Subject: Inspection robot for server rooms

Hello,

We supply monitoring systems to companies that build and equip data centres. Their technicians still walk the aisles to read cabinet lamps and look for hot spots. We want a wheeled inspection robot that does these rounds, and we would take 100 a year. It is a mid-priced product: cost matters, but a robot that stops working in an aisle costs us more.

It works in aisles 1.2 m wide. It must turn on the spot there, and leave 600 mm for a person to pass when it stands at one side. From the middle of the aisle its cameras, one for normal and one for thermal pictures, must see both rows from the cabinets' feet up, and look down on the roofs of 2.2 m cabinets. On the move it stands about 1.8 m tall and passes 2.0 m doorways. Cable trays hang at 3.0 m. It should also measure the room's air, show its readings to people nearby and let them talk to the control room. Visitors will see it, so it should look finished and friendly.

It patrols at 0.8 m/s or faster, for 8 hours on a charge at an average of 120 W. The raised floor has dips of up to 10 mm, which must not cost it its drive. Total mass is 95 kg at most. IP20 is enough.

People work around it. It must stop from full speed within 300 mm, trap no hands, and stay upright under a sideways push of 13% of its weight, 1.5 m up. With a flat battery, one person must be able to push it away.

Our dock gives 28.8 V through two long sprung pins, 54 mm apart and 76 mm above the floor.

The maker is a small robot builder with a sheet metal and machine shop. There is no money for injection moulds or casting dies, and assembly is by hand.

Regards

# The design

**What the aisle asks for**

The brief sets four hard cases: a camera that sees both a cabinet's foot and its roof, a turn inside 1.2 m, a person pushing at 1.5 m, and a floor with dips. At 100 a year, tooling must stay cheap.

**Seeing over a 2.2 m cabinet, yet passing a 2.0 m door**

1. *One lifting stage of 900 mm.* A fixed pole high enough to see a roof can't pass the door. With the lift down, the level lens is 1,726 mm high. A 500 mm stroke would bring it only 26 mm above a 2.2 m roof. 900 mm brings it to 2,626 mm, and from 600 mm away it looks down at the roof's front edge at about 35 degrees. A second telescopic stage isn't needed: a 1,099 mm mast and a 1,068 mm column fit under the door height.

2. *Pan of 170 degrees each way, tilt from 45 up to 75 down.* From the aisle's middle the lens must point 73 degrees down to meet a cabinet's foot.

3. *Ball screw and profile rail.* A 10 mm lead at 900 rpm gives 150 mm/s. The column rides on two blocks of a 15 mm rail, screwed to a milled seat in the mast. A ball screw runs back under load, so the servo has a brake. Dowels in the deck set the mast and the screw's bearing housing to each other.

**Turning on the spot**

4. *Drive axle near the middle.* The farthest point, the nose's safety edge, is 479 mm from the turning centre, so the robot turns in a 960 mm circle. With the axle at the tail, the nose of this 801 mm long base would swing about 800 mm and hit the cabinets.

5. *Two hub motors, two omni wheels in front, two swivel casters behind.* The 152 mm omni wheels meet tile edges first and don't swivel. The 300 mm drive tyres need no gearbox.

**Grip in a dip, support against a push**

6. *Drive wheels that go down 14 mm but up only 1.5 mm.* Rigid drive wheels would hang in a dip. Wheels sprung both ways would leave side support to the small wheels, which lift at an estimated 90 N m. So each carrier slides on two 16 mm posts and soon meets an acetal stop on its way up. The robot then leans on the drive tyre.

7. *Two springs of 52 N a wheel.* With its own 61 N, each wheel presses with 165 N. In a 10 mm dip the springs lose 2.3 N/mm × 10 mm each, and about 119 N remains.

**Weight low, service from behind**

8. *A flat battery under the chassis plate.* It is 156 × 570 × 64 mm and weighs 10.5 kg. It holds 25.6 V × 50 Ah = 1,280 Wh, against 120 W × 8 h = 960 Wh. With the plugs pulled and four screws out, the tail apron comes off and the battery slides out while the robot stands on its wheels. A small second battery opens the wheel brakes for pushing.

**People in the aisle**

9. *Layers of protection.* A laser scanner guards 400 mm ahead of the nose. Safety edges at nose and tail find a foot or a hand near the floor, below its plane. The top block stops 25 mm above the mast cap's screws, and a sensing foam guard fills that gap. A safety relay stops all five drives and leaves the cameras on.

10. *A screen, a head and a voice.* A 12.5 inch touch monitor leans back 23 degrees. The head is fixed and hides a wide-angle camera behind a smoked visor.

**Force and torque, axis by axis**

- Wheels: rolling at 2% takes 16 N, and 0.5 m/s² takes 41 N. That is 57 N × 0.15 m / 2 = 4.3 N m each, against 11 rated.
- Lift: about 6 kg moves, so 59 N against 200 N rated. The brake must hold 59 N × 10 mm / 2π = 0.09 N m, and has 1.3.
- Tilt: about 0.8 kg sits 70 mm above the axis: 0.55 N m. The gearmotor's 0.45 N m through a 3:1 spur pair would give 1.2 N m after losses. Its slipping clutch passes 0.35 N m, which gives 0.93 N m. The worm holds the pose without power.
- Pan: the same drive, with only friction and inertia to overcome. Both shafts run in pairs of 20 × 32 × 7 mm sealed bearings.

**Cables across moving joints**

11. Two flat leads, powered Ethernet and switched 24 V, climb the mast in an energy chain of 28 mm radius. A 24-way slip ring takes 21 cores across the pan axis. The tilt axis turns only 120 degrees, so a loose loop is enough.

**Making 100 a year**

- Large shells, head and neck: 3 mm ABS, vacuum formed and routed; the visor is polycarbonate. The halves lean away from their seams to leave the tool. Screws with a shoulder 3.4 mm long can't crush the 3 mm wall.
- Pedestal, throat, door, sensor panels, shoulders and camera housings: PA12 printed from powder. Slanted sockets and bosses cost no tooling.
- Chassis plate and deck: 6 mm S235 steel, laser cut and tapped. Shelves and brackets: 2 mm steel, cut and folded.
- Mast and lift column: aluminium extrusions, which put screw ports, ribs and cable ways into the section.
- Wheel carriers, turret halves and omni blocks: milled 6061. Pan and tilt shafts: turned stainless steel.
- Bought: motors, drives, rail, screw, bearings, batteries, computers, cameras, scanner and sensors.

**Order of assembly**

1. Fit posts, omni wheels, casters, battery tray and nose apron to the chassis plate, then the electronics.
2. Fit each drive with its posts, then the springs and the bridges that hold them shut.
3. Build the lift on the deck plate, on a bench. Tighten the ball nut last, so that it finds the screw's line.
4. Bolt the deck on. Add the two lower shelves, base shell, upper shelf, screen, body shells and head.
5. Add the pan-tilt head, built aside. Slide in the battery and close the tail apron.

For service, the tail door opens to the battery plugs, contactor and controller. The servo drives and the safety relay need the shells off, which is the price of a clean body.

**Check against the brief**

- Turn in a 1.2 m aisle: met, 960 mm circle.
- Room to pass: to be tested. The robot is about 525 mm wide, which leaves 675 mm, or 615 mm with the wider track below. It must then stand within 15 mm of the cabinets to leave 600 mm. How it parks and steers out that close without touching them has to be worked out.
- Cabinet foot to roof, both rows: met, by the angles above.
- Height: met. 1,772 mm with the camera level and 1,811 mm at the worst tilt, against 2.0 m doorways, and about 2,715 mm with the lift up, against cable trays at 3.0 m.
- Normal and thermal pictures, room air, readings, talk: met by the two cameras, room sensor, screen, microphones and speakers.
- Speed: met, 0.8 m/s. The stopping distance below sets this limit.
- Eight hours at 120 W: met, with 320 Wh left. The average draw is to be measured.
- Dips of 10 mm: met, 14 mm of travel. With both wheels down there, the 57 N of drive needs a friction of 57 / 238 = 0.24, less than the stop below.
- Mass: met on paper. The budget is 75 kg, but the detailed pieces add up to about 82 kg. Both are under 95 kg; the first robot is to be weighed.
- Stop within 300 mm: to be tested. Two 15 N m brakes give 200 N at the tyres. From 1 m/s, 82 kg would then stop in about 255 mm, with 50 ms of delay. But the two drive tyres press with 330 N, so they would need a friction of 0.6 on the floor. The top speed is therefore 0.8 m/s: stopping in 300 mm takes 101 N, a friction of 0.31 (0.42 with both wheels in a 10 mm dip), and the full 200 N, which still needs 0.6, stops the robot in about 170 mm.
- Sideways push: missed. 13% of 82 kg at 1.5 m is 157 N m. The estimate is 166 N m about the tyre's edge, or 164 with the lift up, but 155 about its middle, which is 2 short. This is the design's weakest point. The drive wheels must stand 30 mm further out on each side, which adds 82 kg × 9.81 × 0.03 m = 24 N m and gives 179 about the tyre's middle. If only the wheels moved, each ball bushing would carry about 1,090 N instead of 760 when the robot leans on one tyre. So the guide posts must move out too, past the edge of today's chassis plate. The plate, the deck and the base shell's wheel arches have to be laid out again for them.
- Hands: to be tested. The lift's gap has its guard. The gaps round the tilting camera have none. Without a clutch, the drive would press with up to 2 N m / 0.1 m = 20 N at 100 mm from its axis, and the worm would hold a caught finger. So the gearmotors of pan and tilt are bought with a slipping clutch of 0.35 N m. The drive then presses with 0.93 N m / 0.1 m = 9 N, and about 12 N pushes it back. When the camera tilts down, its own weight adds up to 0.55 N m / 0.1 m = 5.5 N to both, which makes about 15 and 17 N. A clutch that slips 20% early still gives 0.75 N m, against 0.55 to hold the camera. After each slip, the axis finds a new zero at its stop pins. At 50 mm from the axis these forces double. Any gap there that can close on a finger needs a cover or more room before release.
- Pushing with a flat battery: met by the release battery and its button. Rolling takes 16 N, and 1.2 Ah feeds the brakes' 0.9 A for over an hour.
- Dock: voltage, spacing and height met. 28.8 V is 3.6 V for each of the battery's eight cells, and the contacts are 54 mm apart and 76 mm up. Reach isn't shown: they lie 53 mm behind the safety edge's face, so we must ask the buyer whether the pins are longer than that.
- IP20: to be tested.
- Friendly look: to be judged on the first robot.
- Cost: not costed. The pieces, the forming tools and the two extrusion dies are still to be priced.
- Not failing in an aisle: not shown. The lives of the wheel bearings, energy chain and slip ring must be calculated for the daily rounds.

One limit on use remains. Tilted up, the camera reaches past the tail's safety edge. The robot therefore reverses only at 0.2 m/s, with the lift down and the camera level.

The model that follows doesn't have the wider track yet. It must be in before release.

design.py (build123d, millimetres) builds the pieces and their assembly, and ends with product, the parts list, where each made piece names the folder of its shop programs. Its other words: bodies: what moves as one, the first standing still; joins: how the copies of a body hold; joints: a tree, each at 0 in the pose drawn; stops: copies that meet at the end of a range; couples: gears, screws, belts and cables; rolls: how it runs on the floor; springs: their two ends; cables: drawn only; order: each copy with the way it comes from, and how far; show: about six seconds of the product at work; along: threaded on before the wire is fixed; yearly: how many are made in a year; spec: the ratings, loads, sizes and flows of such a product; drives: what moves each axis; tools: tool points with their payload; unit: two parts of one bought reducer or screw. Part 1 of 5:

FILE: design.py
"""Data centre inspection robot: a differential base, a column with screen and head, and a lifting pan-tilt camera.

The nose points to -y, +x is the robot's left, and the origin lies on the floor under the drive axle.
"""
import math
from bisect import bisect
from functools import cache
from itertools import accumulate

from build123d import *


UP, DOWN, FRONT, REAR, LEFT, RIGHT = (Vector(v) for v in ((0, 0, 1), (0, 0, -1), (0, -1, 0), (0, 1, 0), (1, 0, 0), (-1, 0, 0)))
SIDES = (1, -1)
STANDING = (Align.CENTER, Align.CENTER, Align.MIN)
HANGING = (Align.CENTER, Align.CENTER, Align.MAX)
PITCH = {3: 0.5, 4: 0.7, 5: 0.8, 6: 1, 8: 1.25, 12: 1.75}
CLEAR = {3: 3.4, 4: 4.5, 5: 5.5, 6: 6.6}
CAP_HEAD = {3: 5.5, 4: 7, 5: 8.5, 6: 10, 12: 18}
CLINCH = {3: (4.2, 6.3, 1.5), 4: (5.4, 7.9, 2), 5: (6.4, 8.7, 2)}  # self-clinching nuts, for all threads in thin sheet: hole, body and height
PRESS_HOLE = {3: 2.98, 4: 3.98}  # undersize reamers, for m6 pins that must stay in
M6_WASHER = (12, 6.4, 1.6)  # ISO 7089
TAPPING_HOLE = 2.3  # for 2.9 mm tapping screws
INSERT_LENGTH = 6  # brass heat-set inserts, for threads in printed pieces; their holes are 1 mm over the thread
SHEET = 2  # brackets and shelves, bent at a radius of one thickness
BOND = 0.1  # glue line; under trim it is 0.5 of elastic adhesive or foam tape
LEAD_IN = 0.4

# ---------------------------------------------------------------- skin
WALL, DRAFT = 3, 3
SKIRT_Z, DECK_Z = 36, 295
# Control rows of the hull: height, half width, nose, tail, and the nose's fullness across and along.
HULL = [(10, 217, -470, 243, 2.4, 7), (110, 212, -465, 238, 2.4, 7), (195, 207, -460, 233, 2.4, 7), (232, 204, -456, 231, 2.4, 6),
        (272, 190, -432, 226, 2.4, 4), (DECK_Z, 168, -398, 215, 2.4, 2.8), (DECK_Z, 150, -378, 205, 2.4, 2.6)]
HULL_MID, TAIL_FULLNESS = -150, (3, 6)
TAIL_RAMP_Y, TAIL_RAMP = 112, 32  # the skirt rises behind the wheels; straight for the fender's round
# Fenders: outer face, centre y and z, radius, edge radius, depth.
BIG_FENDER, SMALL_FENDER = (252, 0, 192, 203, 46, 200), (253, -281, 78, 123, 36, 120)
FENDER_INSIDE_X, FENDER_INSIDE_R, FENDER_INSIDE_SLOPE, FENDER_BLEND = 135, 35, 0.15, 10
BIG_RING, SMALL_RING, RING_T = (146, 93), (86, 67), 2
# Control rows of the body: height, half width, front, back, and the front's fullness across and along, then the back's.
BODY = [(262, 131, -378, -14, 2.2, 2.2, 2.6), (325, 131, -372, -14, 2.2, 2.2, 2.6), (405, 128, -333, -14, 2.3, 2.3, 2.6), (500, 126, -319, -14, 2.3, 2.3, 2.6),
        (640, 126, -318, -14, 2.4, 2.4, 2.6), (755, 132, -323, -14, 2.8, 2.8, 2.6), (830, 146, -337, -14, 4, 4, 2.7), (860, 153, -345, -14, 5.5, 5.5, 2.8),
        (888, 154, -338, -14, 6, 6, 2.8), (1000, 152, -290, -12, 6, 6, 3.2), (1120, 149, -238, -12, 6, 5, 3.5), (1185, 144, -209, -14, 6, 4, 3.5),
        (1228, 130, -192, -32, 6, 3, 3.5), (1228, 105, -184, -56, 6, 3, 3.5)]
SEAM_Y, SEAM_GAP, SEAM_PAST, LEAN = -170, 0.4, 12, 0.047
BACK_Y, BODY_TOP = -22, BODY[-1][0]
SCREEN_AT, SCREEN_LEAN = (0, -260, 1050), 23
FRAME, FRAME_T, TRIM, TRIM_T, DISPLAY = (226, 323), 2, (216, 313), 1.5, (186, 288)
TRIM_OPENING, TRIM_R, TRIM_OPENING_R, MONITOR, VESA = (196, 296), 10, 4, (192, 296, 22), 75
BAY_Y, BAY_TOP, BAY_CORNER, BAY_FLOOR_T = -232, 358, 5, 8  # the scanner's slot
BAY_WALL, BAY_RIM = [(160, -216), (40, -291)], (160, -388, -190)
SCANNER_Y = -326
PEDESTAL, PEDESTAL_PROUD = [(112, BAY_TOP), (88, 385), (63, 435), (50, 510), (45, 594)], 4
PEDESTAL_TOP, LAMP_Z = 612, 560
UPPER_SLOT = [(0, 222), (100, 220), (190, 213), (134, 185), (102, 199), (0, 201)]
LOWER_SLOT, LOWER_SLOT_Z = (288, 60), 130
NOSE_SONARS, SONAR_D = [(x, LOWER_SLOT_Z) for x in (-112, 0, 112)], 16
# The drop sensors look down at the floor in the wheel tracks, about 380 mm ahead of the omni wheels and 220 mm behind the casters.
# From 0.8 m/s the robot stops in 170 mm, or in 300 mm at a floor friction of 0.31, 50 ms of delay included; it reverses at 0.2 m/s, with the lift down and the camera level, and stops in 20 mm.
NOSE_DROP, NOSE_DROP_AIM, TAIL_DROP, TAIL_DROP_AIM = (130, 203), -660, (62, 162), 400
DROP_D, DROP_LENGTH, DROP_RECESS, DROP_BOSS = 12, 18, 8, 17
DOOR, DOOR_Z, DOOR_HOLES, DOOR_FRAME_T = (220, 90), 183, (196, 66), 7  # the service door in the tail
TAIL_SONARS, DOCK_RECEIVER = [(-70, 206), (70, 206)], (0, 206)
SHELL_HOLE, SHELL_SHOULDER, SHELL_HEAD, SHELL_THREAD = 8, (7, 3.4), (12, 1.8), 5  # the shells' screws seat on a shoulder, so that they can't crush the plastic
SHOULDER, SHOULDER_X, GRILLE_INSET, GRILLE_T = [(-106, 1134, 62), (-196, 934, 36)], 171, 13, 1.5
GRILLE_SCREW, SPEAKER_D = (-142, 1076), 50
SHOULDER_SCREWS = [(-140, 1160), (-152, 1020)]  # from inside the rear shell
THROAT_HALF, THROAT_Z, THROAT_WALL, THROAT_ROOM, THROAT_BACK_Y = 92, 1204, 4.5, 0.3, SEAM_Y - 4
MICROPHONE, MICROPHONE_X, MICROPHONE_Z = (10, 8), 66, 1217  # a pair listens through the throat's back wall, in the open air under the chin
HEAD_AT, HEAD_R, HEAD_DEPTH, HEAD_NOD, VISOR_RIM, HEAD_BOTTOM = (0, -135, 1343), 140, 160, 12, 16, 1252
# A ring bonded in the head's shell laps under the visor, which is screwed to it at the crown. Rubber washers press both halves against their lower screws
SEAM_RING_R, SEAM_LAP, SEAM_PLAY, SEAM_RING_RISE, CROWN_SCREW, CROWN_BOSS, HEAD_WASHER = 131, 14, 0.3, 30, (8, 15), (9, 10), (14, 7.6, 3)
NECK_Y, NECK_R, NECK_Z, NECK_H = -124, 116, 1231, 20
HOUSING_HALF, HOUSING_REAR, HOUSING_TOP, HOUSING_T, HOUSING_R, COLLAR_T = 47.5, 186, 764, 1.5, 20, 8
COLLAR_TAB, COLLAR_SCREWS = (40, 13), [(12, 176), (-12, 176)]
SWITCH_BOX, SWITCH_BOX_Z, MAIN_SWITCH_Z = (58, 190, 52), 397, 440
SWITCH_LEAD, SWITCH_LEAD_HOLE = (0, 378), 32  # the main switch's lead crosses the housing's wall aslant, in a grommet
MAIN_SWITCH, SWITCH_KEY = (48, 48, 44), (3.2, 1.8)  # the contact block, and the notch that keeps it from turning
STOP_BUTTONS, RESET_BUTTON, RELEASE_BUTTON, PANEL_HOLE = [(-70, 1100), (70, 1100)], (66, 1050), (-66, 1050), 22.3  # 22 mm panel holes, IEC 60947-5-1
VENT, VENT_PITCH, VENT_COUNT = (56, 6.5), 14, 7
BACK_VENTS = [(x, 930 + VENT_PITCH * k) for x in (-38, 38) for k in range(VENT_COUNT)]
BACK_NOTCH_HALF, BACK_NOTCH_TOP = 42, 745

# ---------------------------------------------------------------- chassis
PLATE_Z, PLATE_T, PLATE_HALF, PLATE_FRONT, PLATE_REAR = 100, 6, 165, -418, 222
PLATE_TOP = PLATE_Z + PLATE_T
DECK_TOP = DECK_Z - WALL
DECK_UNDER = DECK_TOP - PLATE_T
DECK_OUTLINE = [(55, -366), (98, -338), (125, -285), (140, -200), (140, -100), (158, -80), (158, 80), (115, 145), (60, 194)]
DECK_WINDOWS = [((0, -266), 128, 92), ((0, -112), 84, 40), ((80, 10), 56, 100), ((-80, 10), 56, 100)]
PLATE_WINDOW, PLATE_NOTCH = ((0, -90), 150, 260), (50, 48)  # the notch in the tail lets the battery's and the apron's leads up
DECK_CABLES, APRON_CABLE, CABLE_HOLE = [(0, 176), (14, 94), (-24, 100)], (0, 220), 13
WHEEL_R, WHEEL_X, WHEEL_W, AXLE_D, AXLE_FLATS = 150, 210, 60, 20, 16
# A drive wheel follows a dip down, but soon meets a hard stop on its way up. Pushed from the side, the robot leans on that tyre's edge, and bears 165 N m, but only 155 about the tyre's middle, which is 2 short.
GUIDE_X, GUIDE_Y, GUIDE_D, WHEEL_DROOP, WHEEL_RISE = 140, 55, 16, 14, 1.5
CARRIER, CARRIER_Z, CLAMP_GAP = (40, 150, 80), 142.5, 0.5
CLAMP, CLAMP_HOLES, CLAMP_THREAD = (40, 54, 12), (20, 36), (6, 16)
AXLE_NOTCH_X, AXLE_NOTCH_W = 114, 60  # a hub motor drops out through the chassis plate
AXLE_SLOT, BUSHES = (AXLE_D + 0.1, AXLE_FLATS - CLAMP_GAP), [(0, GUIDE_Y), (0, -GUIDE_Y)]
BUSH_D, BUSH_LENGTH, BUSH_DEPTH, POST_WAY = 28, 37, 76, 17.5  # two LM16UU ball bushings on each post, against a shoulder
BRIDGE, BRIDGE_SCREW_Y, BRIDGE_SUNK = (30, 150, 12), 25, 6.5  # joins a pair of posts, and holds their springs down when the deck is off
BRIDGE_Z, SPRING_Z = DECK_UNDER - BRIDGE[2], CARRIER_Z + CARRIER[2]
GUIDE_LENGTH, LOWER_STOP_D, UPPER_STOP_D, STOP_BORE = BRIDGE_Z - PLATE_TOP, 34, 22, GUIDE_D - 0.4
# Each spring presses with 52 N. With their own weight the drive wheels then bear 330 N: enough to grip, and so little that the casters stay down under the brakes.
SPRING_WIRE, SPRING_OUTER, SPRING_COILS, SPRING_FREE, SPRING_FITTED = 2.2, 28, 6, 74, BRIDGE_Z - SPRING_Z
LOWER_STOP, UPPER_STOP, STOP_LAND = CARRIER_Z - WHEEL_DROOP - PLATE_TOP, SPRING_FITTED - WHEEL_RISE, (GUIDE_D - 0.08, 8)  # the upper stop grips its post on a short land
OMNI_R, OMNI_X, OMNI_Y, OMNI_W = 76, 203, SMALL_FENDER[1], 38
OMNI_BLOCK, OMNI_HOLES, OMNI_SLEEVE = (40, 50, 40), (20, 34), 59
CASTER_X, CASTER_Y, CASTER_R, CASTER_TRAIL, CASTER_HOLES, CASTER_PLATE_T, CASTER_EAR = 145, 168, 37.5, 22, (46, 46), 2.5, 64
# The battery is a flat drawer under the chassis plate, between a foam pad on each apron. With the tail apron off, it slides out between the casters while the robot stands.
BATTERY, BATTERY_Y, BATTERY_Z, BATTERY_SOCKET, BATTERY_SOCKET_Y = (156, 570, 64), -87, 32, (40, 16, 10), 186
BATTERY_PAD, PAD_GAP, PAD_Z = (70, 20, 6), 4, BATTERY_Z + BATTERY[2] / 2
NOSE_APRON_Y, KEEPER_Y = (BATTERY_Y + side * (BATTERY[1] / 2 + PAD_GAP) for side in (-1, 1))
TRAY_PLAY, TRAY_FOOT, TRAY_REAR, TRAY_SCREW_X, TRAY_SCREW_Y = 1, 104, 158, 94, (-350, -190, -30, 145)
APRON_Y, APRON_Z, APRON_SCREW_Y, KEEPER = 255, 22, (172, 210), (90, 50)  # the keeper is the tail apron's front leg
CONTACT_BLOCK, CONTACT, CONTACT_X, CONTACT_Z = (130, 36, 10), (44, 24, 2), 27, 76
# The tail's safety edge, at toe height, stands 63 mm beyond the main switch and 37 mm beyond the level camera; the dock's sprung pins reach over it.
EDGE, EDGE_SCREW_X, EDGE_CABLE_D = (300, 35, 65), 70, 8
EDGE_Z = APRON_Z + EDGE[1] / 2
# The nose's safety edge is a black strip in the skirt's shadow, bent to an arc just ahead of the shell. It finds a foot or a hand that lies under the scanner's plane.
NOSE_EDGE, NOSE_EDGE_RAIL, NOSE_EDGE_R, NOSE_EDGE_Y, NOSE_EDGE_ARC, NOSE_EDGE_TOP = (35, 15), 12, 400, -79, 60, SKIRT_Z - 1
NOSE_EDGE_TURNS, NOSE_APRON, NOSE_LEDGE_W, NOSE_SCREW_X, NOSE_SCREW_Y, DRIVER_HOLE = (-26, -9, 9, 26), (280, 32), 356, (90, 125), -396, 14
PROFILE, PROFILE_SLOT, PROFILE_LIP = 30, 8.2, 2.2  # 30 x 30 profile with 8 mm slots
LOW_POSTS = [(80, -300), (-80, -300), (62, 82), (-62, 82)]
FRAME_POSTS = [(70, -150), (-70, -150), (40, -70), (-40, -70)]
SHELL_SCREWS = [(111, -213), (-111, -213), (88, 118), (-88, 118)]
BAY_SCREWS = [(80, -336), (-80, -336)]
# Bought electronics: size over the mounting ears, centre, and the floor that each stands on.
SHELF_Z, TOP_PLATE_Z, TOP_PLATE_T = (404, 621, 886), 1191, 5
LOW_POST_LENGTH, FRAME_POST_LENGTH, POST_THREAD = DECK_UNDER - PLATE_TOP, TOP_PLATE_Z - DECK_TOP, (6, 19)
BLOCK_Z, BLOCK_PLATE_T = 1428, 4
UNITS = {"Wheel drive": ((150, 92, 32), (0, -366), PLATE_TOP), "Lift drive": ((36, 136, 78), (140, -158), PLATE_TOP),
         "Safety relay": ((36, 136, 90), (-140, -158), PLATE_TOP), "Chassis controller": ((60, 96, 30), (112, 150), PLATE_TOP),
         "Contactor": ((50, 70, 58), (-112, 156), PLATE_TOP), "Precharge resistor": ((28, 66, 16), (-54, 158), PLATE_TOP),
         "Release battery": ((42, 104, 80), (57, 150), PLATE_TOP), "Computer": ((104, 196, 62), (0, -192), SHELF_Z[0] + SHEET),
         "Router": ((92, 130, 32), (0, -222), SHELF_Z[1] + SHEET), "Voice board": ((100, 56, 22), (0, -208), SHELF_Z[2] + SHEET),
         "Pan-tilt driver": ((42, 58, 20), (0, 187), BLOCK_Z + BLOCK_PLATE_T), "Head switch": ((52, 90, 24), (50, 162), BLOCK_Z + BLOCK_PLATE_T),
         "Room sensor": ((48, 80, 30), (-51, 166), BLOCK_Z + BLOCK_PLATE_T)}
PROBE_D, PROBE_LENGTH, PROBE_Y = 12, 54, 20  # the room sensor's probe hangs in free air under the top block, and its fan draws through it
BOARD, BOARD_HOLES, BOARD_Y, BOARD_LIFT, MAIN_FUSE = (120, 76, 1.6), (110, 66), -268, 8, (-3, 12.5)
PLUGS = {"motors": (-40, 26), "switch": (-22, 26), "battery": (10, 26), "charger": (42, 26),
         "relay": (-42, -30), "computer": (-28, -30), "router": (-14, -30), "body": (14, -30), "controller": (42, -30)}
UNIT_EAR, SOCKET, SOCKET_PITCH = 11, (10, 10, 4), 13

# ---------------------------------------------------------------- body frame
SHELF_OUTLINE = [(60, -296), (98, -226), (98, -112), (68, -44)]
SHELF_WINDOW, LOOM_HOLES, LOOM_HOLE = (0, -68), [(76, -205), (-76, -205)], 24
TIE_HALF, TIE_SCREW_X, TAB_W, TAB_RISE, TAB_GAP, POST_TAB = 32, 16, 16, 18, 0.3, (22, 24)
SEAM_SCREW_Y = ((-188, -150), (-188, -150), (-246, -128))
FAN, FAN_HOLES, FANS = (40, 10), (32, 32), [(-22, -114), (22, -114)]
BRACKET_W, BRACKET_SCREWS, BRACKET_EAR_W, EAR_SCREWS = 100, [(-30, -256), (30, -256)], 18, [(-41, -160), (41, -160)]
NECK_POSTS, NECK_POST_LENGTH, NECK_CABLE = [(x, y) for x in (-20, 20) for y in (-134, -92)], 55, (0, -113)
# The depth camera stands at the throat's lip and looks down, so that it sees from its own height to the floor 0.5 m ahead of the nose.
DEPTH_CAMERA, DEPTH_AT, DEPTH_TILT, DEPTH_HOLES = (90, 22, 25), (0, -196, 1225.5), 30, 45
DEPTH_BRACKET_W, DEPTH_SCREWS = 60, [(-18, -154), (18, -154)]
HEAD_PLATE_R, HEAD_TABS, HEAD_SCREW_Z, HEAD_TAB_GAP = 74, (-45, 45, 118, -118), 1266, TAB_GAP + CLINCH[4][2]
HEAD_CAMERA, HEAD_CAMERA_Z, HEAD_BRACKET_Y, RJ45_HOLE = (44, 44, 36), 1356, -200, 18

# ---------------------------------------------------------------- lift
MAST_HALF, MAST_FRONT, MAST_REAR, MAST_TOP, MAST_WALL = 38, 76, 168, 1391, 3
MAST_CORNERS, MAST_SLEEVE_Z = (14, 5), 1290  # front and rear radius; the lower edge of the sleeve round the mast's head
MAST_WEB, MAST_RIB, MAST_LIP, MAST_LIP_T, MAST_COVER_T, MAST_COVER_HALF = 5, 10, 25, 4, 2.5, 32.5
MAST_PORTS = [(30, 86), (-30, 86), (32.5, 139.5), (-32.5, 139.5)]  # the rear two and the lips form the troughs of the energy chain
MAST_LENGTH, ON_MAST, PORT_THREAD = MAST_TOP - DECK_TOP, Pos(0, 0, -DECK_TOP), (5, 15)
COVER_SCREW_X, COVER_SCREW_Z = 28, (330, 590, 850, 1110, 1370)
HOUSING_STUD_Y, HOUSING_STUD_Z, STUD_RIB = 112, (430, 720), (10, 8)
LIFT_STROKE, OVERRUN, SCREW_LEAD = 900, 3, 10
RAIL_Y, RAIL_Z, RAIL_LENGTH, RAIL_PITCH, RAIL = MAST_FRONT + MAST_RIB, 353, 1030, 60, (15, 12.5)  # EG15 profile rail
RAIL_SHOULDER, RAIL_SEAT_W = 1, 21  # the rail's seat is milled with the mast's foot, and leaves an edge to lay the rail against
RAIL_BLOCK, RAIL_BLOCK_Z, RAIL_BLOCK_HOLES = (34, 57, 24), (392.5, 451.5), (26, 26)
COLUMN, COLUMN_WALL, COLUMN_BORE, COLUMN_Z = 40, 2.5, 19, 360
LIFT_Y = RAIL_Y + RAIL_BLOCK[2] + COLUMN / 2
COLUMN_WINDOW, COLUMN_WINDOW_Z = (13, 44), 456
NUT_CIRCLE, NUT_LENGTH, NUT_FLANGE = 38, 57, 10  # SFU1610 ball nut
SCREW_TOP, SCREW_TIP, BUFFER_T = 1270, (10, 12), 8
MOTOR_Z, SERVO_LENGTH, MOTOR_CIRCLE, HOUSING_CIRCLE, COUPLING_Z = 205, 105, 70, 46, 215  # 60 mm servo flange: pilot 50, PCD 70
THRUST_BEARING, COUPLING_WINDOWS = (12, 28, 8), [(0, 22), (0, 42)]  # 7001
# Each limit switch stands on two standoffs, level with the rail blocks' flanks. Halfway into the overrun its middle meets a block's steel, which ends short of the plastic end caps
LIMIT_X, LIMIT_SWITCH, LIMIT_POST, RAIL_BLOCK_STEEL = 21.5, (6, 28, 14), (3, 10, 4), 40
LIMIT_Y = MAST_FRONT + MAST_WEB + LIMIT_POST[1]
LIMIT_Z = (RAIL_BLOCK_Z[0] - RAIL_BLOCK_STEEL / 2 - OVERRUN / 2, RAIL_BLOCK_Z[1] + RAIL_BLOCK_STEEL / 2 + LIFT_STROKE + OVERRUN / 2)
# Dowels in the deck set the mast and the screw's bearing housing to each other. Of each pair, one locates, and the other only clocks in a wider hole
DOWEL, DOWEL_DEPTH, CLOCKING_HOLE = (4, 12), 7, 4.2
MAST_DOWELS, HOUSING_DOWELS = [(side * (MAST_HALF - STUD_RIB[1] / 2), HOUSING_STUD_Y) for side in SIDES], [(side * HOUSING_CIRCLE / 2, 0) for side in SIDES]
MAST_CABLE, SADDLE, SADDLE_EYE = (9, 2.5), (14, 10, 12), 8  # the wider of two flat leads
# All leads come up through the deck, and saddles hold them out of the rail blocks' way: the flat ones on the right wall, the guard's and the upper switch's on the left
MAST_CABLE_Z, SADDLE_Y, SADDLE_PITCH, TOP_SADDLE = 262, 99, 140, (126, 880)
RIGHT_SADDLES, LEFT_SADDLES = ([(SADDLE_Y, lowest + SADDLE_PITCH * k) for k in range(count)] for lowest, count in ((350, 4), (440, 7)))
MAST_STACK, STACK_RISE = 2 * MAST_CABLE[1] + 0.2, 1  # they lie on each other, and so far off the chain's middle that they clear its screws
CHAIN, CHAIN_R, CHAIN_Y, CHAIN_LOOP_Z, CHAIN_FIXED_Z = (15, 10), 28, 153, 335, 815  # the energy chain hangs in a U behind the column
CHAIN_END, CHAIN_END_T, CHAIN_HOLES, CHAIN_ARM = 30, 2, 12, (15, 10, 40)
CHAIN_ARM_X = CHAIN_R - CHAIN[1] / 2 - CHAIN_END_T
# The top block stops 25 mm above the cap's screws, a finger's safe gap. A soft sensing guard in the mast's outline fills it, and stops the lift for a hand.
CAP_T, WIPER_T, WIPER_GRIP, GUARD_H, GUARD_CABLE = 6, 2, 0.3, 26, (28, 100)

# ---------------------------------------------------------------- pan and tilt
BLOCK, BLOCK_Y, BLOCK_TOP, BLOCK_WALL, BLOCK_PORTS = (164, 124), 160, 1582, 2.5, (151, 111)
BLOCK_VENTS = [(48 + 9 * i, 12 + 9 * k) for i in range(-2, 3) for k in range(3)] + [(-48 + 9 * i, 112 + 9 * k) for i in range(-2, 3) for k in range(3)]
PAN_Y, PAN_POSE, PAN_RANGE, TILT_Z, TILT_POSE = 178, -52, 170, 1643, 20
TILT_UP, TILT_DOWN = 45, 75  # from the middle of a 1.2 m aisle the cameras reach the foot of a rack
MODULE, GEAR_TEETH, PINION_TEETH, BACKLASH = 1, 51, 17, 0.08
CENTRES = MODULE * (GEAR_TEETH + PINION_TEETH) / 2
AXIS_BEARING = (20, 32, 7)  # 6804
BEARING_SEAT, JOURNAL_D, END_PLAY = (AXIS_BEARING[1] - 0.02, AXIS_BEARING[2]), AXIS_BEARING[0] - 0.03, 0.2  # N7, and a slip fit, so that the shafts draw out for service
GEARBOX, GEARBOX_HOLES, GEARBOX_HOLES_Y, OUTPUT_D, OUTPUT_LENGTH, PINION_AT = (26, 32, 24), (18, 18), 2, 6, 24, 33.5
WORM_CENTRES, MOTOR_D, MOTOR_LENGTH = 10, 22, 38
GEAR_W, PINION_W, GEAR_PIN_R, TILT_STOP_PAST = 6, 7, 20, 11
PAN_STOP_R, PAN_STOP_ANGLE, PAN_PIN = 27, 255, (4, 8)  # two pins meet, and give the axis its zero
# The leads cross the pan axis in a capsule slip ring, which hangs under the shaft; a rubber bush turns its rotor
SLIP_RING, SLIP_FLANGE, SLIP_CIRCLE, SLIP_ROTOR, SLIP_BUSH = (22, 42), (44.5, 2.5), 35, (8, 12), (10.2, 7.8, 6)
SLIP_PLATE, SLIP_POST_X, SLIP_POST = (84, 46, 3), 36, (3, 50, 4)
# They cross the tilt axis in a loose loop of 85 mm, between a rubber grip in the turret's floor and a guide that clamps them on the shaft.
# From 45 degrees up to 75 down it bends at 8.5 mm radius or more, and stays 6 mm off the motor's shaft
CAMERA_LEAD, CAMERA_LEAD_X, MOTOR_LEAD_X, GRIP_Y, GRIP_SLOT, GRIP_SQUEEZE = 2.8, (0.2, 3), -2.5, 1.5, 2.6, 0.4
TILT_LOOP, TILT_LOOP_END, TILT_LOOP_R = [(GRIP_Y, -35.5), (26.5, -15)], 31.5, 12.5
CABLE_SEAT, CABLE_SEAT_R, CABLE_GUIDE_Y, CABLE_GUIDE_T, CABLE_GUIDE_SCREW, CABLE_BEND, CABLE_GROOVE = (-26, 10), 8, (-7, 10), 5, (5.5, 0), 8.6, 2.6
GEAR_SET_Z, PINION_SET_Z, SHAFT_FLAT = 10, 3.5, 0.8
TURRET_HALF, TURRET_INSIDE, TURRET_LONG, TURRET_R, TURRET_BOTTOM, TURRET_FLOOR = 37, 28, 51, 32, -51, 6
TURRET_SCREWS, TURRET_DOWELS, TURRET_FOOT = [(-27, -36), (36.5, -4)], [(-27, -26), (32.5, 4.5)], (24, 24)
TILT_BEARING = 257  # of the tilt pinion from its gear
TILT_PINION = (CENTRES * math.cos(math.radians(TILT_BEARING)), CENTRES * math.sin(math.radians(TILT_BEARING)))
YOKE_HALF, YOKE_T, YOKE_TOP, YOKE_SPAN, YOKE_CIRCLE = 38, 3, 34, (-34, 48), 14
CAMERA, CAMERA_SPAN, CAMERA_WALL, CAMERA_CAP_T, CAMERA_WINDOW = (92, 92), (-36, 104), 2.5, 3, 62
CAMERA_PORTS, CAMERA_SCREWS = [(30, 30), (-30, 30), (34.5, -34.5), (-34.5, -34.5)], [(x, y) for x in (-14, 14) for y in (-10, 30)]
CAMERA_Z = YOKE_TOP + YOKE_T + CAMERA[1] / 2
POD_FRONT, POD_BACK, POD_BOTTOM, POD_TOP, POD_CHIN, POD_W = -67, 29, -14, 86, 48, 37.5
POD_HUB, POD_WALL, POD_LID_T = (24, 6.5), 2.5, 2
POD_BOSSES, CORE, CORE_Y, CORE_SCREW_Y = [(-60, 37), (22, 79), (22, -7)], (34, 40, 36), -40, (-48, -30)
# Turned pieces: outside and inside, as (diameter, length) from one end to the other.
RINGS_PROUD = 0.2  # of the lift housing, so that the deck plate clamps the outer rings
LIFT_HOUSING = ([(86, 12), (58, 69 - RINGS_PROUD)], [(50, 4), (40, 58), (24, 3), (THRUST_BEARING[1], 2 * THRUST_BEARING[2] - RINGS_PROUD)])
STOP_SLEEVE = ([(UPPER_STOP_D, UPPER_STOP)], [(POST_WAY, UPPER_STOP - STOP_LAND[1]), STOP_LAND])
SCREW_GUIDE = ([(COLUMN_BORE - 0.4, SCREW_TIP[1])], [SCREW_TIP])  # the screw's far bearing, which runs in the column's bore
PAN_HOUSING = ([(38, 36), (64, 5)], [BEARING_SEAT, (28, 27), BEARING_SEAT])
PAN_SHAFT = ([(JOURNAL_D, 57), (23, 1), (44, 4)], [(10, 62)])
TILT_SHAFT = ([(JOURNAL_D, 10), (22, 41 - END_PLAY), (JOURNAL_D, 25 + END_PLAY)], [(8, 2 * YOKE_HALF)])
GEAR_BLANK = ([(MODULE * (GEAR_TEETH + 2), GEAR_W), (30, 8), (23, 1)], [(AXIS_BEARING[0], 15)])
PINION_BLANK = ([(14, 7), (MODULE * (PINION_TEETH + 2), PINION_W)], [(OUTPUT_D, 14)])


# ================================================================ features
def polar(r, angle):
    return r * math.cos(math.radians(angle)), r * math.sin(math.radians(angle))


def circle_of(d, count=4, start=45, centre=(0, 0)):
    return [(centre[0] + x, centre[1] + y) for x, y in (polar(d / 2, start + 360 * k / count) for k in range(count))]


def corners(span, centre=(0, 0)):
    return [(centre[0] + i * span[0] / 2, centre[1] + k * span[1] / 2) for i in SIDES for k in SIDES]


def both_sides(half):
    """An outline that is symmetric about x = 0, from its points on one side."""
    return [*half, *((-x, y) for x, y in reversed(half) if x)]


def seat(point, way):
    """A place on a face, with z pointing out of it: where a hole starts and a screw's head bears."""
    way = Vector(way).normalized()
    across = LEFT if abs(way.X) < 0.9 else REAR
    return Plane(Vector(point), x_dir=across - way * across.dot(way), z_dir=way).location


def seats(points, level, way=UP):
    """Seats on a face square to an axis; the points give the other two coordinates."""
    k = max(range(3), key=lambda i: abs(tuple(way)[i]))
    return [seat((*p[:k], level, *p[k:]), way) for p in points]


def both_ends(points, length):
    """Seats on both ends of a piece that stands on z = 0."""
    return seats(points, 0, DOWN) + seats(points, length)


def deeper(places, depth):
    return [p * Pos(0, 0, -depth) for p in places]


def flipped(places):
    return [p * Rot(180, 0, 0) for p in places]


def drill(places, d, depth):
    with Locations(*places):
        Cylinder(d / 2, depth, align=HANGING, mode=Mode.SUBTRACT)


def tap(places, m, depth):
    """A blind thread, with the tap drill three pitches deeper."""
    drill(places, m, depth)
    drill(places, round(m - PITCH[m], 1), depth + 3 * PITCH[m])


def insert_hole(places, m):
    drill(places, m + 1, INSERT_LENGTH + m)


def lead_in(places, d):
    with Locations(*places):
        Cone(d / 2, d / 2 + LEAD_IN, LEAD_IN, align=HANGING, mode=Mode.SUBTRACT)


def ream(places, d, depth):
    """A blind pin hole, with the drill 1 mm deeper."""
    drill(places, d, depth)
    drill(places, round(d - 0.2, 1), depth + 1)


def dowel_holes(pair):
    ream(pair[:1], DOWEL[0], DOWEL_DEPTH)
    drill(pair[1:], CLOCKING_HOLE, DOWEL_DEPTH + 1)


def countersink(places, m, depth):
    drill(places, CLEAR[m], depth)
    with Locations(*places):
        Cone(m / 2, 1.12 * m, 0.62 * m, align=HANGING, mode=Mode.SUBTRACT)


def counterbore(places, m, depth, head):
    drill(places, CLEAR[m], depth)
    drill(places, CAP_HEAD[m] + 1, head)


def rounded(points, radius):
    with BuildSketch() as outline:
        Polygon(*points, align=None)
        fillet(outline.vertices(), radius)
    face = outline.face()
    return face if face.normal_at().Z > 0 else -face


def oblong(size, radius, centre=(0, 0)):
    with BuildSketch() as outline:
        with Locations(centre):
            RectangleRounded(size[0], size[1], radius)
    return outline.face()


def circle_at(d, centre=(0, 0)):
    with BuildSketch() as outline:
        with Locations(centre):
            Circle(d / 2)
    return outline.face()


def from_front(y):
    """The plane at y, seen from the front: x across, z up."""
    return Plane.XZ.offset(-y)


def steps(rows, inside=False):
    """One side of a turned piece as (radius, z), with a lead-in on every outer edge."""
    points, z, out = [], 0, -1 if inside else 1
    for k, (d, length) in enumerate(rows):
        r = d / 2
        free = [not 0 <= n < len(rows) or out * (d - rows[n][0]) > 0 for n in (k - 1, k + 1)]
        points += [(r - out * LEAD_IN, z), (r, z + LEAD_IN)] if free[0] else [(r, z)]
        z += length
        points += [(r, z - LEAD_IN), (r - out * LEAD_IN, z)] if free[1] else [(r, z)]
    return points


def turned(outside, inside):
    """The half section of a turned piece, to revolve about z."""
    with BuildSketch(Plane.XZ) as section:
        Polygon(*steps(outside), *reversed(steps(inside, True)), align=None)
    return section.sketch


def strip(points, t, r):
    """The section of bent sheet about a middle line."""
    with BuildSketch() as section:
        with BuildLine():
            FilletPolyline(*points, radius=r + t / 2)
        trace(line_width=t)
    return section.sketch


def flange(start, way, angle, leg, t=SHEET):
    """The section of a bend and its leg. It leaves a level sheet at start (on the underside) toward way; a positive angle folds up."""
    sign, turn = math.copysign(1, angle), math.radians(abs(angle))
    middle = 2 * t if angle > 0 else -t
    arc = lambda r: [(r * math.sin(turn * f), middle - sign * r * math.cos(turn * f)) for f in (0, 0.5, 1)]
    inner, outer = arc(t), arc(2 * t)
    tips = [(x + leg * math.cos(turn), y + sign * leg * math.sin(turn)) for x, y in (inner[2], outer[2])]
    with BuildSketch(Plane(Vector(start), x_dir=way, z_dir=way.cross(UP))) as section:
        with BuildLine():
            ThreePointArc(*inner)
            Polyline(inner[2], *tips, outer[2])
            ThreePointArc(*outer)
            Line(outer[0], inner[0])
        make_face()
    return section.sketch


def shell_tab(place, gap, reach, width=TAB_W):
    """A finger of a level sheet that lies on z = 0, bent up against the inside of a shell, with a hole for the nut of the screw at place."""
    normal = Plane(place).z_dir
    hole, way = place.position - normal * (WALL + gap), Vector(normal.X, normal.Y).normalized()
    rise = hole.Z - 2 * SHEET
    back = (2 * SHEET - rise * normal.Z) / normal.dot(way)
    start, angle = Vector(hole.X, hole.Y) - way * back, 90 + math.degrees(math.asin(normal.Z))
    leg = back * math.cos(math.radians(angle)) + rise * math.sin(math.radians(angle)) + width / 2
    with BuildSketch(Plane(start, x_dir=way, z_dir=UP)) as finger:
        Rectangle(reach, width, align=(Align.MAX, Align.CENTER))
    extrude(finger.sketch, SHEET)
    extrude(flange(start, way, angle, leg), width / 2, both=True)
    drill([place], CLINCH[4][0], WALL + gap + SHEET + 1)


def teeth(count):
    """The outline of a spur gear with involute flanks and a tooth on +x."""
    pitch = MODULE * count / 2
    base, root, tip = pitch * math.cos(math.radians(20)), pitch - 1.25 * MODULE, pitch + MODULE
    unrolled = lambda r: math.tan(a := math.acos(min(base / r, 1))) - a
    half = lambda r: math.degrees((math.pi * MODULE / 2 - BACKLASH) / (2 * pitch) + unrolled(pitch) - unrolled(r))
    radii, step = (max(base, root + 0.3), pitch, tip), 360 / count
    foot = half(radii[0]) + math.degrees(0.12 / root)
    with BuildSketch() as outline:
        with BuildLine():
            for turn in (k * step for k in range(count)):
                for side in SIDES:
                    Line(polar(root, turn + side * foot), polar(radii[0], turn + side * half(radii[0])))
                    ThreePointArc(*(polar(r, turn + side * half(r)) for r in radii))
                Line(polar(tip, turn - half(tip)), polar(tip, turn + half(tip)))
                Line(polar(root, turn + foot), polar(root, turn + step - foot))
        make_face()
    return outline.sketch


# ================================================================ sculpted bodies
def row_at(rows, s):
    """The section at s on the smooth curve that the control rows lead."""
    k = min(int(s), len(rows) - 3)
    t, (a, b, c) = s - k, rows[k:k + 3]
    start = a if k == 0 else [(p + q) / 2 for p, q in zip(a, b)]
    end = c if k == len(rows) - 3 else [(p + q) / 2 for p, q in zip(b, c)]
    return [(1 - t) ** 2 * p + 2 * t * (1 - t) * q + t * t * r for p, q, r in zip(start, b, end)]


def fullness(turn, across, along):
    """A point of the unit outline |x|^across + |y|^along = 1, at turn from +y."""
    x, y, r = math.sin(turn), math.cos(turn), 1.2
    for _ in range(7):
        u, v = abs(r * x) ** across, abs(r * y) ** along
        r -= r * (u + v - 1) / (across * u + along * v)
    return r * x, r * y


def hull_point(row, turn):
    z, half, nose, tail, *full = row
    x, y = fullness(turn, *(TAIL_FULLNESS if math.cos(turn) > 0 else full))
    return Vector(half * x, HULL_MID + y * (tail - HULL_MID if y > 0 else HULL_MID - nose), z)


def body_point(row, turn):
    """Each half starts a little beyond the seam, and leans in from there for draft."""
    z, half, front, back, across, along, behind = row
    x, y = fullness(turn, *((behind, behind) if math.cos(turn) > 0 else (across, along)))
    start = SEAM_Y - math.copysign(SEAM_PAST, y)
    depth = abs(y * ((back if y > 0 else front) - start))
    return Vector((half - LEAN * depth) * x, start + math.copysign(depth, y), z)


def sections(rows, point, turns, wall, step):
    """Rings of points, wall inside the skin, at even steps that grow shorter where the skin turns."""
    fine = [k / 40 for k in range(40 * (len(rows) - 2) + 1)]
    line = [point(row_at(rows, s), turns[len(turns) // 2]) for s in fine]
    ways = [b - a for a, b in zip(line, line[1:])]
    run = [0, *accumulate(b.length / step + a.get_angle(b) / 16 for a, b in zip([ways[0], *ways], ways))]
    count, rings = round(run[-1]), []
    for i in range(count + 1):
        k = min(bisect(run, far := run[-1] * i / count), len(run) - 1)
        s = fine[k - 1] + (far - run[k - 1]) / (run[k] - run[k - 1]) / 40
        row, above, ring = row_at(rows, s), row_at(rows, s + 1e-4), []
        for turn in turns:
            p = point(row, turn)
            p -= (point(above, turn) - p).normalized().cross((point(row, turn + 1e-4) - p).normalized()).normalized() * wall
            ring.append(Vector(p.X, p.Y, row[0] - wall * (i == count)) if i in (0, count) else p)
        rings.append(ring)
    return rings


@cache
def hull(wall):
    rings = sections(HULL, hull_point, [math.tau * k / 56 for k in range(56)], wall, 13)
    return Solid.make_loft([Wire([Edge.make_spline(ring, periodic=True, parameters=list(range(57)))]) for ring in rings])


@cache
def body_half(side, wall):
    """The front (-1) or rear (1) half of the body. The rear's top falls away from the seam, for draft."""
    rings = sections(BODY, body_point, [math.pi * ((side < 0) + 0.999 * (k / 28 - 0.5)) for k in range(29)], wall, 24)
    rings = [[p - UP * (LEAN * (p.Y - SEAM_Y) * (side > 0) * (p.Z - BODY[0][0]) / (BODY_TOP - BODY[0][0])) for p in ring] for ring in rings]
    return Solid.make_loft([Wire([Edge.make_spline(ring, parameters=list(range(29))), Edge.make_line(ring[-1], ring[0])]) for ring in rings])


SCREEN = Plane(SCREEN_AT, x_dir=LEFT, z_dir=(0, -math.cos(math.radians(SCREEN_LEAN)), math.sin(math.radians(SCREEN_LEAN))))
HEAD = Plane(HEAD_AT, x_dir=LEFT, z_dir=(0, -math.cos(math.radians(HEAD_NOD)), math.sin(math.radians(HEAD_NOD))))
HEAD_CUT = Plane(HEAD.location.inverse() * Pos(0, HEAD_AT[1], HEAD_BOTTOM))
TAIL_CUT = Plane((0, TAIL_RAMP_Y, SKIRT_Z), x_dir=LEFT, z_dir=(0, -math.sin(math.radians(TAIL_RAMP)), math.cos(math.radians(TAIL_RAMP))))


@cache
def body_form(side, wall):
    """A half of the body with its flat: the screen's in front, the back panel behind."""
    with BuildPart() as form:
        add(body_half(side, wall))
        split(bisect_by=(SCREEN if side < 0 else Plane((0, BACK_Y, 0), z_dir=REAR)).offset(-wall), keep=Keep.BOTTOM)
    return form.part


def fender_face(size, side=1):
    return Plane((side * size[0], size[1], size[2]), x_dir=(0, side, 0), z_dir=(side * math.cos(math.radians(DRAFT)), 0, math.sin(math.radians(DRAFT))))


def fender(size, wall):
    """An arch with drafted flanks and a full round edge."""
    _, _, height, radius, edge, depth = size
    x, z = polar(radius - wall, DRAFT)
    low = height + 10
    foot = x + (low + z) * math.tan(math.radians(DRAFT))
    with BuildPart() as arch:
        with BuildSketch(fender_face(size).offset(-wall)):
            with BuildLine():
                ThreePointArc((x, z), (0, radius - wall), (-x, z))
                Polyline((-x, z), (-foot, -low), (foot, -low), (x, z))
            make_face()
        extrude(amount=-depth)
        if size is BIG_FENDER:
            split(bisect_by=Plane((FENDER_INSIDE_X, 0, DECK_Z), z_dir=(1, 0, -FENDER_INSIDE_SLOPE)).offset(wall))
            fillet(arch.faces().sort_by(Axis.X)[0].edges().sort_by(Axis.Z)[1:], FENDER_INSIDE_R - wall)
        fillet(arch.faces().sort_by(Axis.X)[-1].edges().sort_by(Axis.Z)[1:], edge - wall)
    return arch.part


def creases(solid):
    """The edges at which two faces meet at an angle."""
    faces = {}
    for face in solid.faces():
        for edge in face.edges():
            faces.setdefault(edge, []).append(face)
    return [edge for edge, pair in faces.items() if len(pair) == 2 and pair[0].normal_at(edge @ 0.5).get_angle(pair[1].normal_at(edge @ 0.5)) > 3]


@cache
def base_form(wall):
    with BuildPart() as form:
        add(hull(wall))
        for size in (BIG_FENDER, SMALL_FENDER):
            arch = fender(size, wall)
            add([arch, arch.mirror(Plane.YZ)])
        split(bisect_by=Plane.XY.offset(HULL[0][0] + 2))
        fillet([e for e in creases(form.part) if e.bounding_box().max.Z > SKIRT_Z], FENDER_BLEND + wall)
    return form.part


@cache
def head_form(side, wall):
    """The visor's ball (1), or the longer shell behind it (-1), about the head's own axis."""
    rim = math.sqrt(HEAD_R ** 2 - VISOR_RIM ** 2)
    with BuildPart() as form:
        with BuildSketch(Plane.XZ):
            if side > 0:
                Circle(HEAD_R - wall)
            else:
                with Locations((0, VISOR_RIM + SEAM_PAST)):
                    Ellipse(rim + 0.4 - wall, HEAD_DEPTH - wall)
            with Locations((0, 0 if side > 0 else VISOR_RIM + SEAM_PAST)):
                Rectangle(2 * HEAD_R, 2 * HEAD_R, align=(Align.MIN, Align.MIN if side > 0 else Align.MAX), mode=Mode.INTERSECT)
        revolve(axis=Axis.Z)
    return form.part


def on_skin(skin, inside, way):
    """The seat where a line from a point inside leaves a skin."""
    point, normal = max(skin.find_intersection_points(Axis(Vector(inside), way)), key=lambda hit: hit[0].dot(way))
    return seat(point, normal if normal.dot(way) > 0 else -normal)


@cache
def seam_screws(level):
    """Four seats on the body at a shelf: two on the front shell, then two on the rear."""
    return [on_skin(body_half(half, 0), (0, y, SHELF_Z[level] + TAB_RISE), LEFT * side) for half, y in zip((-1, 1), SEAM_SCREW_Y[level]) for side in SIDES]


@cache
def head_screws():
    """Four seats on the head: two on the visor, then two on the shell."""
    return [on_skin(HEAD.location * head_form(1 if abs(turn) < 90 else -1, 0), (0, HEAD_AT[1], HEAD_SCREW_Z), Vector(*polar(1, turn - 90))) for turn in HEAD_TABS]


@cache
def shoulder_screws(side):
    return [on_skin(body_half(1, 0), (0, y, z), LEFT * side) for y, z in SHOULDER_SCREWS]


def nose_seats(points):
    return [on_skin(hull(1), (x, HULL_MID, z), FRONT) for x, z in points]


def tail_seats(points):
    return [on_skin(hull(0), (x, HULL_MID, z), REAR) for x, z in points]


def drop_seats(on, point, aim):
    """The faces of a pair of drop sensors, sunk in the skin and looking at the floor in the wheel tracks."""
    mouths = [on([(side * point[0], point[1])])[0].position for side in SIDES]
    return deeper([seat(mouth, Vector(side * WHEEL_X, aim, 0) - mouth) for side, mouth in zip(SIDES, mouths)], DROP_RECESS)


def unit_screws(*names):
    """The holes in the ears of bought electronics, in the plan."""
    return [p for name in names for p in corners((UNITS[name][0][0] - 12, UNITS[name][0][1] - 10), UNITS[name][1])]


BASE_UNITS = ("Wheel drive", "Lift drive", "Safety relay", "Chassis controller", "Contactor", "Precharge resistor", "Release battery")
SHELF_UNITS = ("Computer", "Router", "Voice board")
BLOCK_UNITS = ("Pan-tilt driver", "Head switch", "Room sensor")
GUIDES = corners((2 * GUIDE_X, 2 * GUIDE_Y))
OMNI_BLOCKS = [(side * (PLATE_HALF - OMNI_BLOCK[0] / 2), OMNI_Y) for side in SIDES]
OMNI_SCREWS = [p for centre in OMNI_BLOCKS for p in corners(OMNI_HOLES, centre)]
CASTER_SCREWS = [p for side in SIDES for p in corners(CASTER_HOLES, (side * CASTER_X, CASTER_Y))]
TRAY_SCREWS, APRON_SCREWS = ([(side * TRAY_SCREW_X, y) for side in SIDES for y in row] for row in (TRAY_SCREW_Y, APRON_SCREW_Y))
NOSE_SCREWS = [(side * x, NOSE_SCREW_Y) for side in SIDES for x in NOSE_SCREW_X]
NOSE_RAIL_R = NOSE_EDGE_R - NOSE_EDGE[0] + NOSE_EDGE_RAIL
NOSE_EDGE_THREADS = seats([polar(NOSE_RAIL_R - NOSE_EDGE_RAIL / 2, 270 + turn) for turn in NOSE_EDGE_TURNS], 0)
NOSE_EDGE_AT = Pos(0, NOSE_EDGE_Y, NOSE_EDGE_TOP)
NOSE_EDGE_SEATS = deeper([NOSE_EDGE_AT * place for place in NOSE_EDGE_THREADS], -SHEET)
MICROPHONES = seats([(side * MICROPHONE_X, MICROPHONE_Z) for side in SIDES], THROAT_BACK_Y, FRONT)
CROWN_Z = VISOR_RIM + CROWN_SCREW[0]
CROWN_SEATS = [seat(point, point) for point in ((*polar(math.sqrt(HEAD_R ** 2 - CROWN_Z ** 2), 90 + side * CROWN_SCREW[1]), CROWN_Z) for side in SIDES)]
BRIDGE_SCREWS = corners((2 * GUIDE_X, 2 * BRIDGE_SCREW_Y))
EDGE_SCREWS = [(side * EDGE_SCREW_X, EDGE_Z) for side in SIDES]
DOOR_SCREWS = corners(DOOR_HOLES, (0, DOOR_Z))
NOSE_DROPS, TAIL_DROPS = drop_seats(nose_seats, NOSE_DROP, NOSE_DROP_AIM), drop_seats(tail_seats, TAIL_DROP, TAIL_DROP_AIM)
BOARD_SCREWS = corners(BOARD_HOLES, (0, BOARD_Y))
CONTACT_SCREWS = [(side * (CONTACT_BLOCK[0] / 2 - 8), CONTACT_Z) for side in SIDES]
SCANNER_SCREWS = circle_of(48, centre=(0, SCANNER_Y))
FAN_SCREWS = [p for centre in FANS for p in corners(FAN_HOLES, centre)[::3]]
DEPTH = Location(DEPTH_AT, (DEPTH_TILT, 0, 0))
DEPTH_THREADS = seats([(side * DEPTH_HOLES / 2, 0) for side in SIDES], DEPTH_CAMERA[1] / 2, REAR)
HEAD_BRACKET_SCREWS = [(side * 12, HEAD_BRACKET_Y + 22) for side in SIDES]
RAIL_SCREWS = [(0, RAIL_Z + (RAIL_LENGTH % RAIL_PITCH + RAIL_PITCH) / 2 + RAIL_PITCH * k) for k in range(RAIL_LENGTH // RAIL_PITCH)]
ARM_SCREWS = corners(RAIL_BLOCK_HOLES, (0, RAIL_BLOCK_Z[0]))[:2]
COLUMN_SCREWS = [p for z in RAIL_BLOCK_Z for p in corners(RAIL_BLOCK_HOLES, (0, z))]
FIXED_END_SCREWS, MOVING_END_SCREWS = ([(CHAIN_Y, z + side * CHAIN_HOLES / 2) for side in SIDES] for z in (CHAIN_FIXED_Z, RAIL_BLOCK_Z[0]))
COVER_SCREWS = [(side * COVER_SCREW_X, z) for z in COVER_SCREW_Z for side in SIDES]
TIE_SCREWS = [(side * TIE_SCREW_X, z + TAB_RISE) for z in SHELF_Z[:2] for side in SIDES]
LIMIT_SCREWS = [(LIMIT_X, z + 8 * side) for z in LIMIT_Z for side in SIDES]
HOUSING_STUDS = [(HOUSING_STUD_Y, z) for z in HOUSING_STUD_Z]

SWITCH_BOX_SCREWS = [(0, SWITCH_BOX_Z + side * (SWITCH_BOX[1] / 2 - 12)) for side in SIDES]
PAN_HOUSING_SCREWS = circle_of(53)
PAN_STOP, TURRET_STOP = polar(PAN_STOP_R, PAN_STOP_ANGLE), polar(PAN_STOP_R, PAN_STOP_ANGLE - 180)
PAN_MOTOR_SCREWS = corners(GEARBOX_HOLES, (0, -CENTRES - GEARBOX_HOLES_Y))
SLIP_POSTS, SLIP_SCREWS = [(side * SLIP_POST_X, 0) for side in SIDES], circle_of(SLIP_CIRCLE, 3, 90)


# ================================================================ shells and trim
def deck_opening():
    """Hidden by the body and the scanner; the shell lifts over the two lower shelves for work on the chassis"""
    return rounded(both_sides([(66, -312), (66, -292), (103, -228), (103, -199), (125.5, -199), (125.5, -139), (103, -139), (103, -110), (72, -40), (47, -40), (47, 140),
                               (42, MAST_REAR + 2), (26, HOUSING_REAR - 2)]), 7)


def coupling_key_hole():
    """In the tail, so that the lift servo comes out below with the shell on"""
    return deeper([on_skin(hull(0), (0, LIFT_Y, MOTOR_Z + COUPLING_WINDOWS[1][1]), REAR)], -1), 10, WALL + 2


def upper_slot(grow=0.0):
    with BuildSketch() as outline:
        Polygon(*both_sides(UPPER_SLOT[1:-1]), align=None)
        tips = outline.vertices().filter_by(lambda v: abs(v.X) == UPPER_SLOT[2][0])
        fillet(outline.vertices() - tips, 28)
        fillet(outline.vertices().filter_by(lambda v: abs(abs(v.X) - UPPER_SLOT[2][0]) < 1e-6), 3.5)
        if grow:
            offset(amount=grow)
    return outline.face()


def lower_slot(grow=0.0):
    with BuildSketch() as outline:
        with Locations((0, LOWER_SLOT_Z)):
            SlotOverall(LOWER_SLOT[0] + 2 * grow, LOWER_SLOT[1] + 2 * grow)
    return outline.face()


def through_nose(outline):
    with BuildPart() as way:
        extrude(from_front(-395) * outline, 90, dir=FRONT)
    return way.part


def door_outline(grow=0.0):
    return oblong((DOOR[0] + 2 * grow, DOOR[1] + 2 * grow), 12 + grow, (0, DOOR_Z))


def through_tail(outline):
    with BuildPart() as way:
        extrude(from_front(195) * outline, 60, dir=REAR)
    return way.part


BASE_HOLES = [(seats(SHELL_SCREWS, DECK_Z + 1), SHELL_HOLE, WALL + 2), (seats(BAY_SCREWS, DECK_Z + 1), 5, WALL + 2)]


def make_base_shell():
    with BuildPart() as shell:
        add(base_form(0))
        split(bisect_by=Plane.XY.offset(SKIRT_Z))
        split(bisect_by=TAIL_CUT)
        add(base_form(WALL), mode=Mode.SUBTRACT)
        add([through_nose(upper_slot()), through_nose(lower_slot()), through_tail(door_outline())], mode=Mode.SUBTRACT)
        extrude(Plane.XY.offset(DECK_Z + 1) * deck_opening(), WALL + 2, dir=DOWN, mode=Mode.SUBTRACT)
        for holes in (*BASE_HOLES, coupling_key_hole()):
            drill(*holes)
    return shell.part


def drop_bosses(places, wall):
    """The slanting sockets of drop sensors, behind a panel."""
    with BuildPart() as bosses:
        with Locations(*deeper(places, DROP_LENGTH)):
            Cylinder(DROP_BOSS / 2, DROP_LENGTH + 2 * DROP_RECESS, align=STANDING)
        add(hull(wall), mode=Mode.INTERSECT)
    return bosses.part


def drop_bores(places):
    drill(deeper(places, -3 * DROP_RECESS), DROP_D + 0.2, DROP_LENGTH + 3 * DROP_RECESS + 1)


def make_door_frame():
    """Bonded behind the tail's opening"""
    with BuildSketch() as outline:
        add(door_outline(8))
        add(door_outline(-5), mode=Mode.SUBTRACT)
        with Locations(*DOOR_SCREWS):
            Circle(10)
    with BuildPart() as frame:
        add(through_tail(outline.face()))
        add(hull(WALL + BOND), mode=Mode.INTERSECT)
        add(hull(WALL + DOOR_FRAME_T), mode=Mode.SUBTRACT)
        insert_hole(deeper(tail_seats(DOOR_SCREWS), WALL - 1), 4)
    return frame.part


def make_tail_door():
    """Opens to the battery's plugs, the release battery, the contactor, the chassis controller and the lift servo, and carries the sensors that look back"""
    bosses = drop_bosses(TAIL_DROPS, 1)
    with BuildPart() as door:
        add(through_tail(door_outline(-0.5)))
        add(hull(0), mode=Mode.INTERSECT)
        add(hull(WALL), mode=Mode.SUBTRACT)
        add(bosses)
        drop_bores(TAIL_DROPS)
        drill(deeper(tail_seats([*TAIL_SONARS, DOCK_RECEIVER]), -2), SONAR_D + 0.1, 10)
        drill(deeper(tail_seats(DOOR_SCREWS), -1), 5, WALL + 2)
    return door.part


def nose_panel(outline):
    """A dark panel that lies 1 mm deep in its slot, with a flange that is bonded behind the shell."""
    with BuildPart() as rim:
        add(through_nose(outline(5)))
        add(hull(WALL + BOND), mode=Mode.INTERSECT)
    with BuildPart() as insert:
        add(through_nose(outline(-0.4)))
        add(hull(1), mode=Mode.INTERSECT)
        add(rim.part)
        add(hull(WALL + 2), mode=Mode.SUBTRACT)
    return insert.part


def make_upper_insert():
    panel, bosses = nose_panel(upper_slot), drop_bosses(NOSE_DROPS, WALL + 1)
    with BuildPart() as insert:
        add([panel, bosses])
        drop_bores(NOSE_DROPS)
    return insert.part


def make_lower_insert():
    panel = nose_panel(lower_slot)
    with BuildPart() as insert:
        add(panel)
        drill(deeper(nose_seats(NOSE_SONARS), -2), SONAR_D + 0.1, 10)
    return insert.part


def make_large_ring():
    with BuildPart() as ring:
        with BuildSketch():
            Circle(BIG_RING[0])
            Circle(BIG_RING[1], mode=Mode.SUBTRACT)
        extrude(amount=RING_T)
    return ring.part


def make_small_ring():
    with BuildPart() as ring:
        with BuildSketch():
            Circle(SMALL_RING[0])
            Circle(SMALL_RING[1], mode=Mode.SUBTRACT)
            split(bisect_by=Plane((0, SKIRT_Z - SMALL_FENDER[2], 0), z_dir=REAR))
        extrude(amount=RING_T)
    return ring.part


def screen_window():
    """The monitor's opening, seen from the front."""
    return oblong((MONITOR[0] + 5, (MONITOR[1] + 9) * SCREEN.y_dir.Z), 6.5, (0, SCREEN_AT[2] - 0.6))


def throat_notch(grow=0.0, side_room=0.0):
    return oblong((2 * (THROAT_HALF + grow - side_room), 60 + 2 * grow), 10 + grow, (0, THROAT_Z + 30))


def bay_notch():
    """The scanner's slot, seen from the side."""
    return oblong((200, 120), BAY_CORNER, (BAY_Y - 100, BAY_TOP - 60))


def lamp_hole():
    return circle_at(38, (0, LAMP_Z))


def body_shell(side):
    with BuildPart() as shell:
        add(body_form(side, 0))
        split(bisect_by=Plane((0, SEAM_Y + side * SEAM_GAP / 2, 0), z_dir=REAR * side))
        split(bisect_by=Plane.XY.offset(DECK_Z + 0.5))
        add(body_form(side, WALL), mode=Mode.SUBTRACT)
    return shell.part


def shell_screws(side):
    return [place for level in range(3) for place in seam_screws(level)[1 + side:3 + side]]


def make_front_shell():
    with BuildPart() as shell:
        add(body_shell(-1))
        for outline in (screen_window(), throat_notch(), lamp_hole()):
            extrude(from_front(SEAM_Y + 1) * outline, 220, dir=FRONT, mode=Mode.SUBTRACT)
        extrude(Plane.YZ * bay_notch(), 160, both=True, mode=Mode.SUBTRACT)
        drill(deeper(shell_screws(-1), -1), SHELL_HOLE, WALL + 2)
    return shell.part


def back_openings():
    low = DECK_Z - 20
    notch = oblong((2 * BACK_NOTCH_HALF, BACK_NOTCH_TOP - low), 15, (0, (BACK_NOTCH_TOP + low) / 2))
    return [notch, *(oblong(VENT, VENT[1] / 2 - 0.01, centre) for centre in BACK_VENTS)]


def rear_shell_holes():
    """(seats, diameter, depth) of what is drilled in the rear shell."""
    return [(deeper(shell_screws(1), -1), SHELL_HOLE, WALL + 2), (seats([*STOP_BUTTONS, RESET_BUTTON, RELEASE_BUTTON], BACK_Y + 1, REAR), PANEL_HOLE, WALL + 2),
            (deeper(shoulder_screws(1) + shoulder_screws(-1), -1), 3.5, WALL + 2),
            (seats(NECK_POSTS, BODY_TOP + 1), 12, 10), (seats([NECK_CABLE], BODY_TOP + 1), 20, 10),
            ([seat((side * 152, SHOULDER[0][0], SHOULDER[0][1] - 40), LEFT * side) for side in SIDES], 10, 16)]


def make_rear_shell():
    with BuildPart() as shell:
        add(body_shell(1))
        extrude([from_front(BACK_Y + 1) * outline for outline in back_openings()], 12, dir=FRONT, mode=Mode.SUBTRACT)
        for holes in rear_shell_holes():
            drill(*holes)
    return shell.part


LAMP_SEAT = BODY[3][2] - PEDESTAL_PROUD - 1
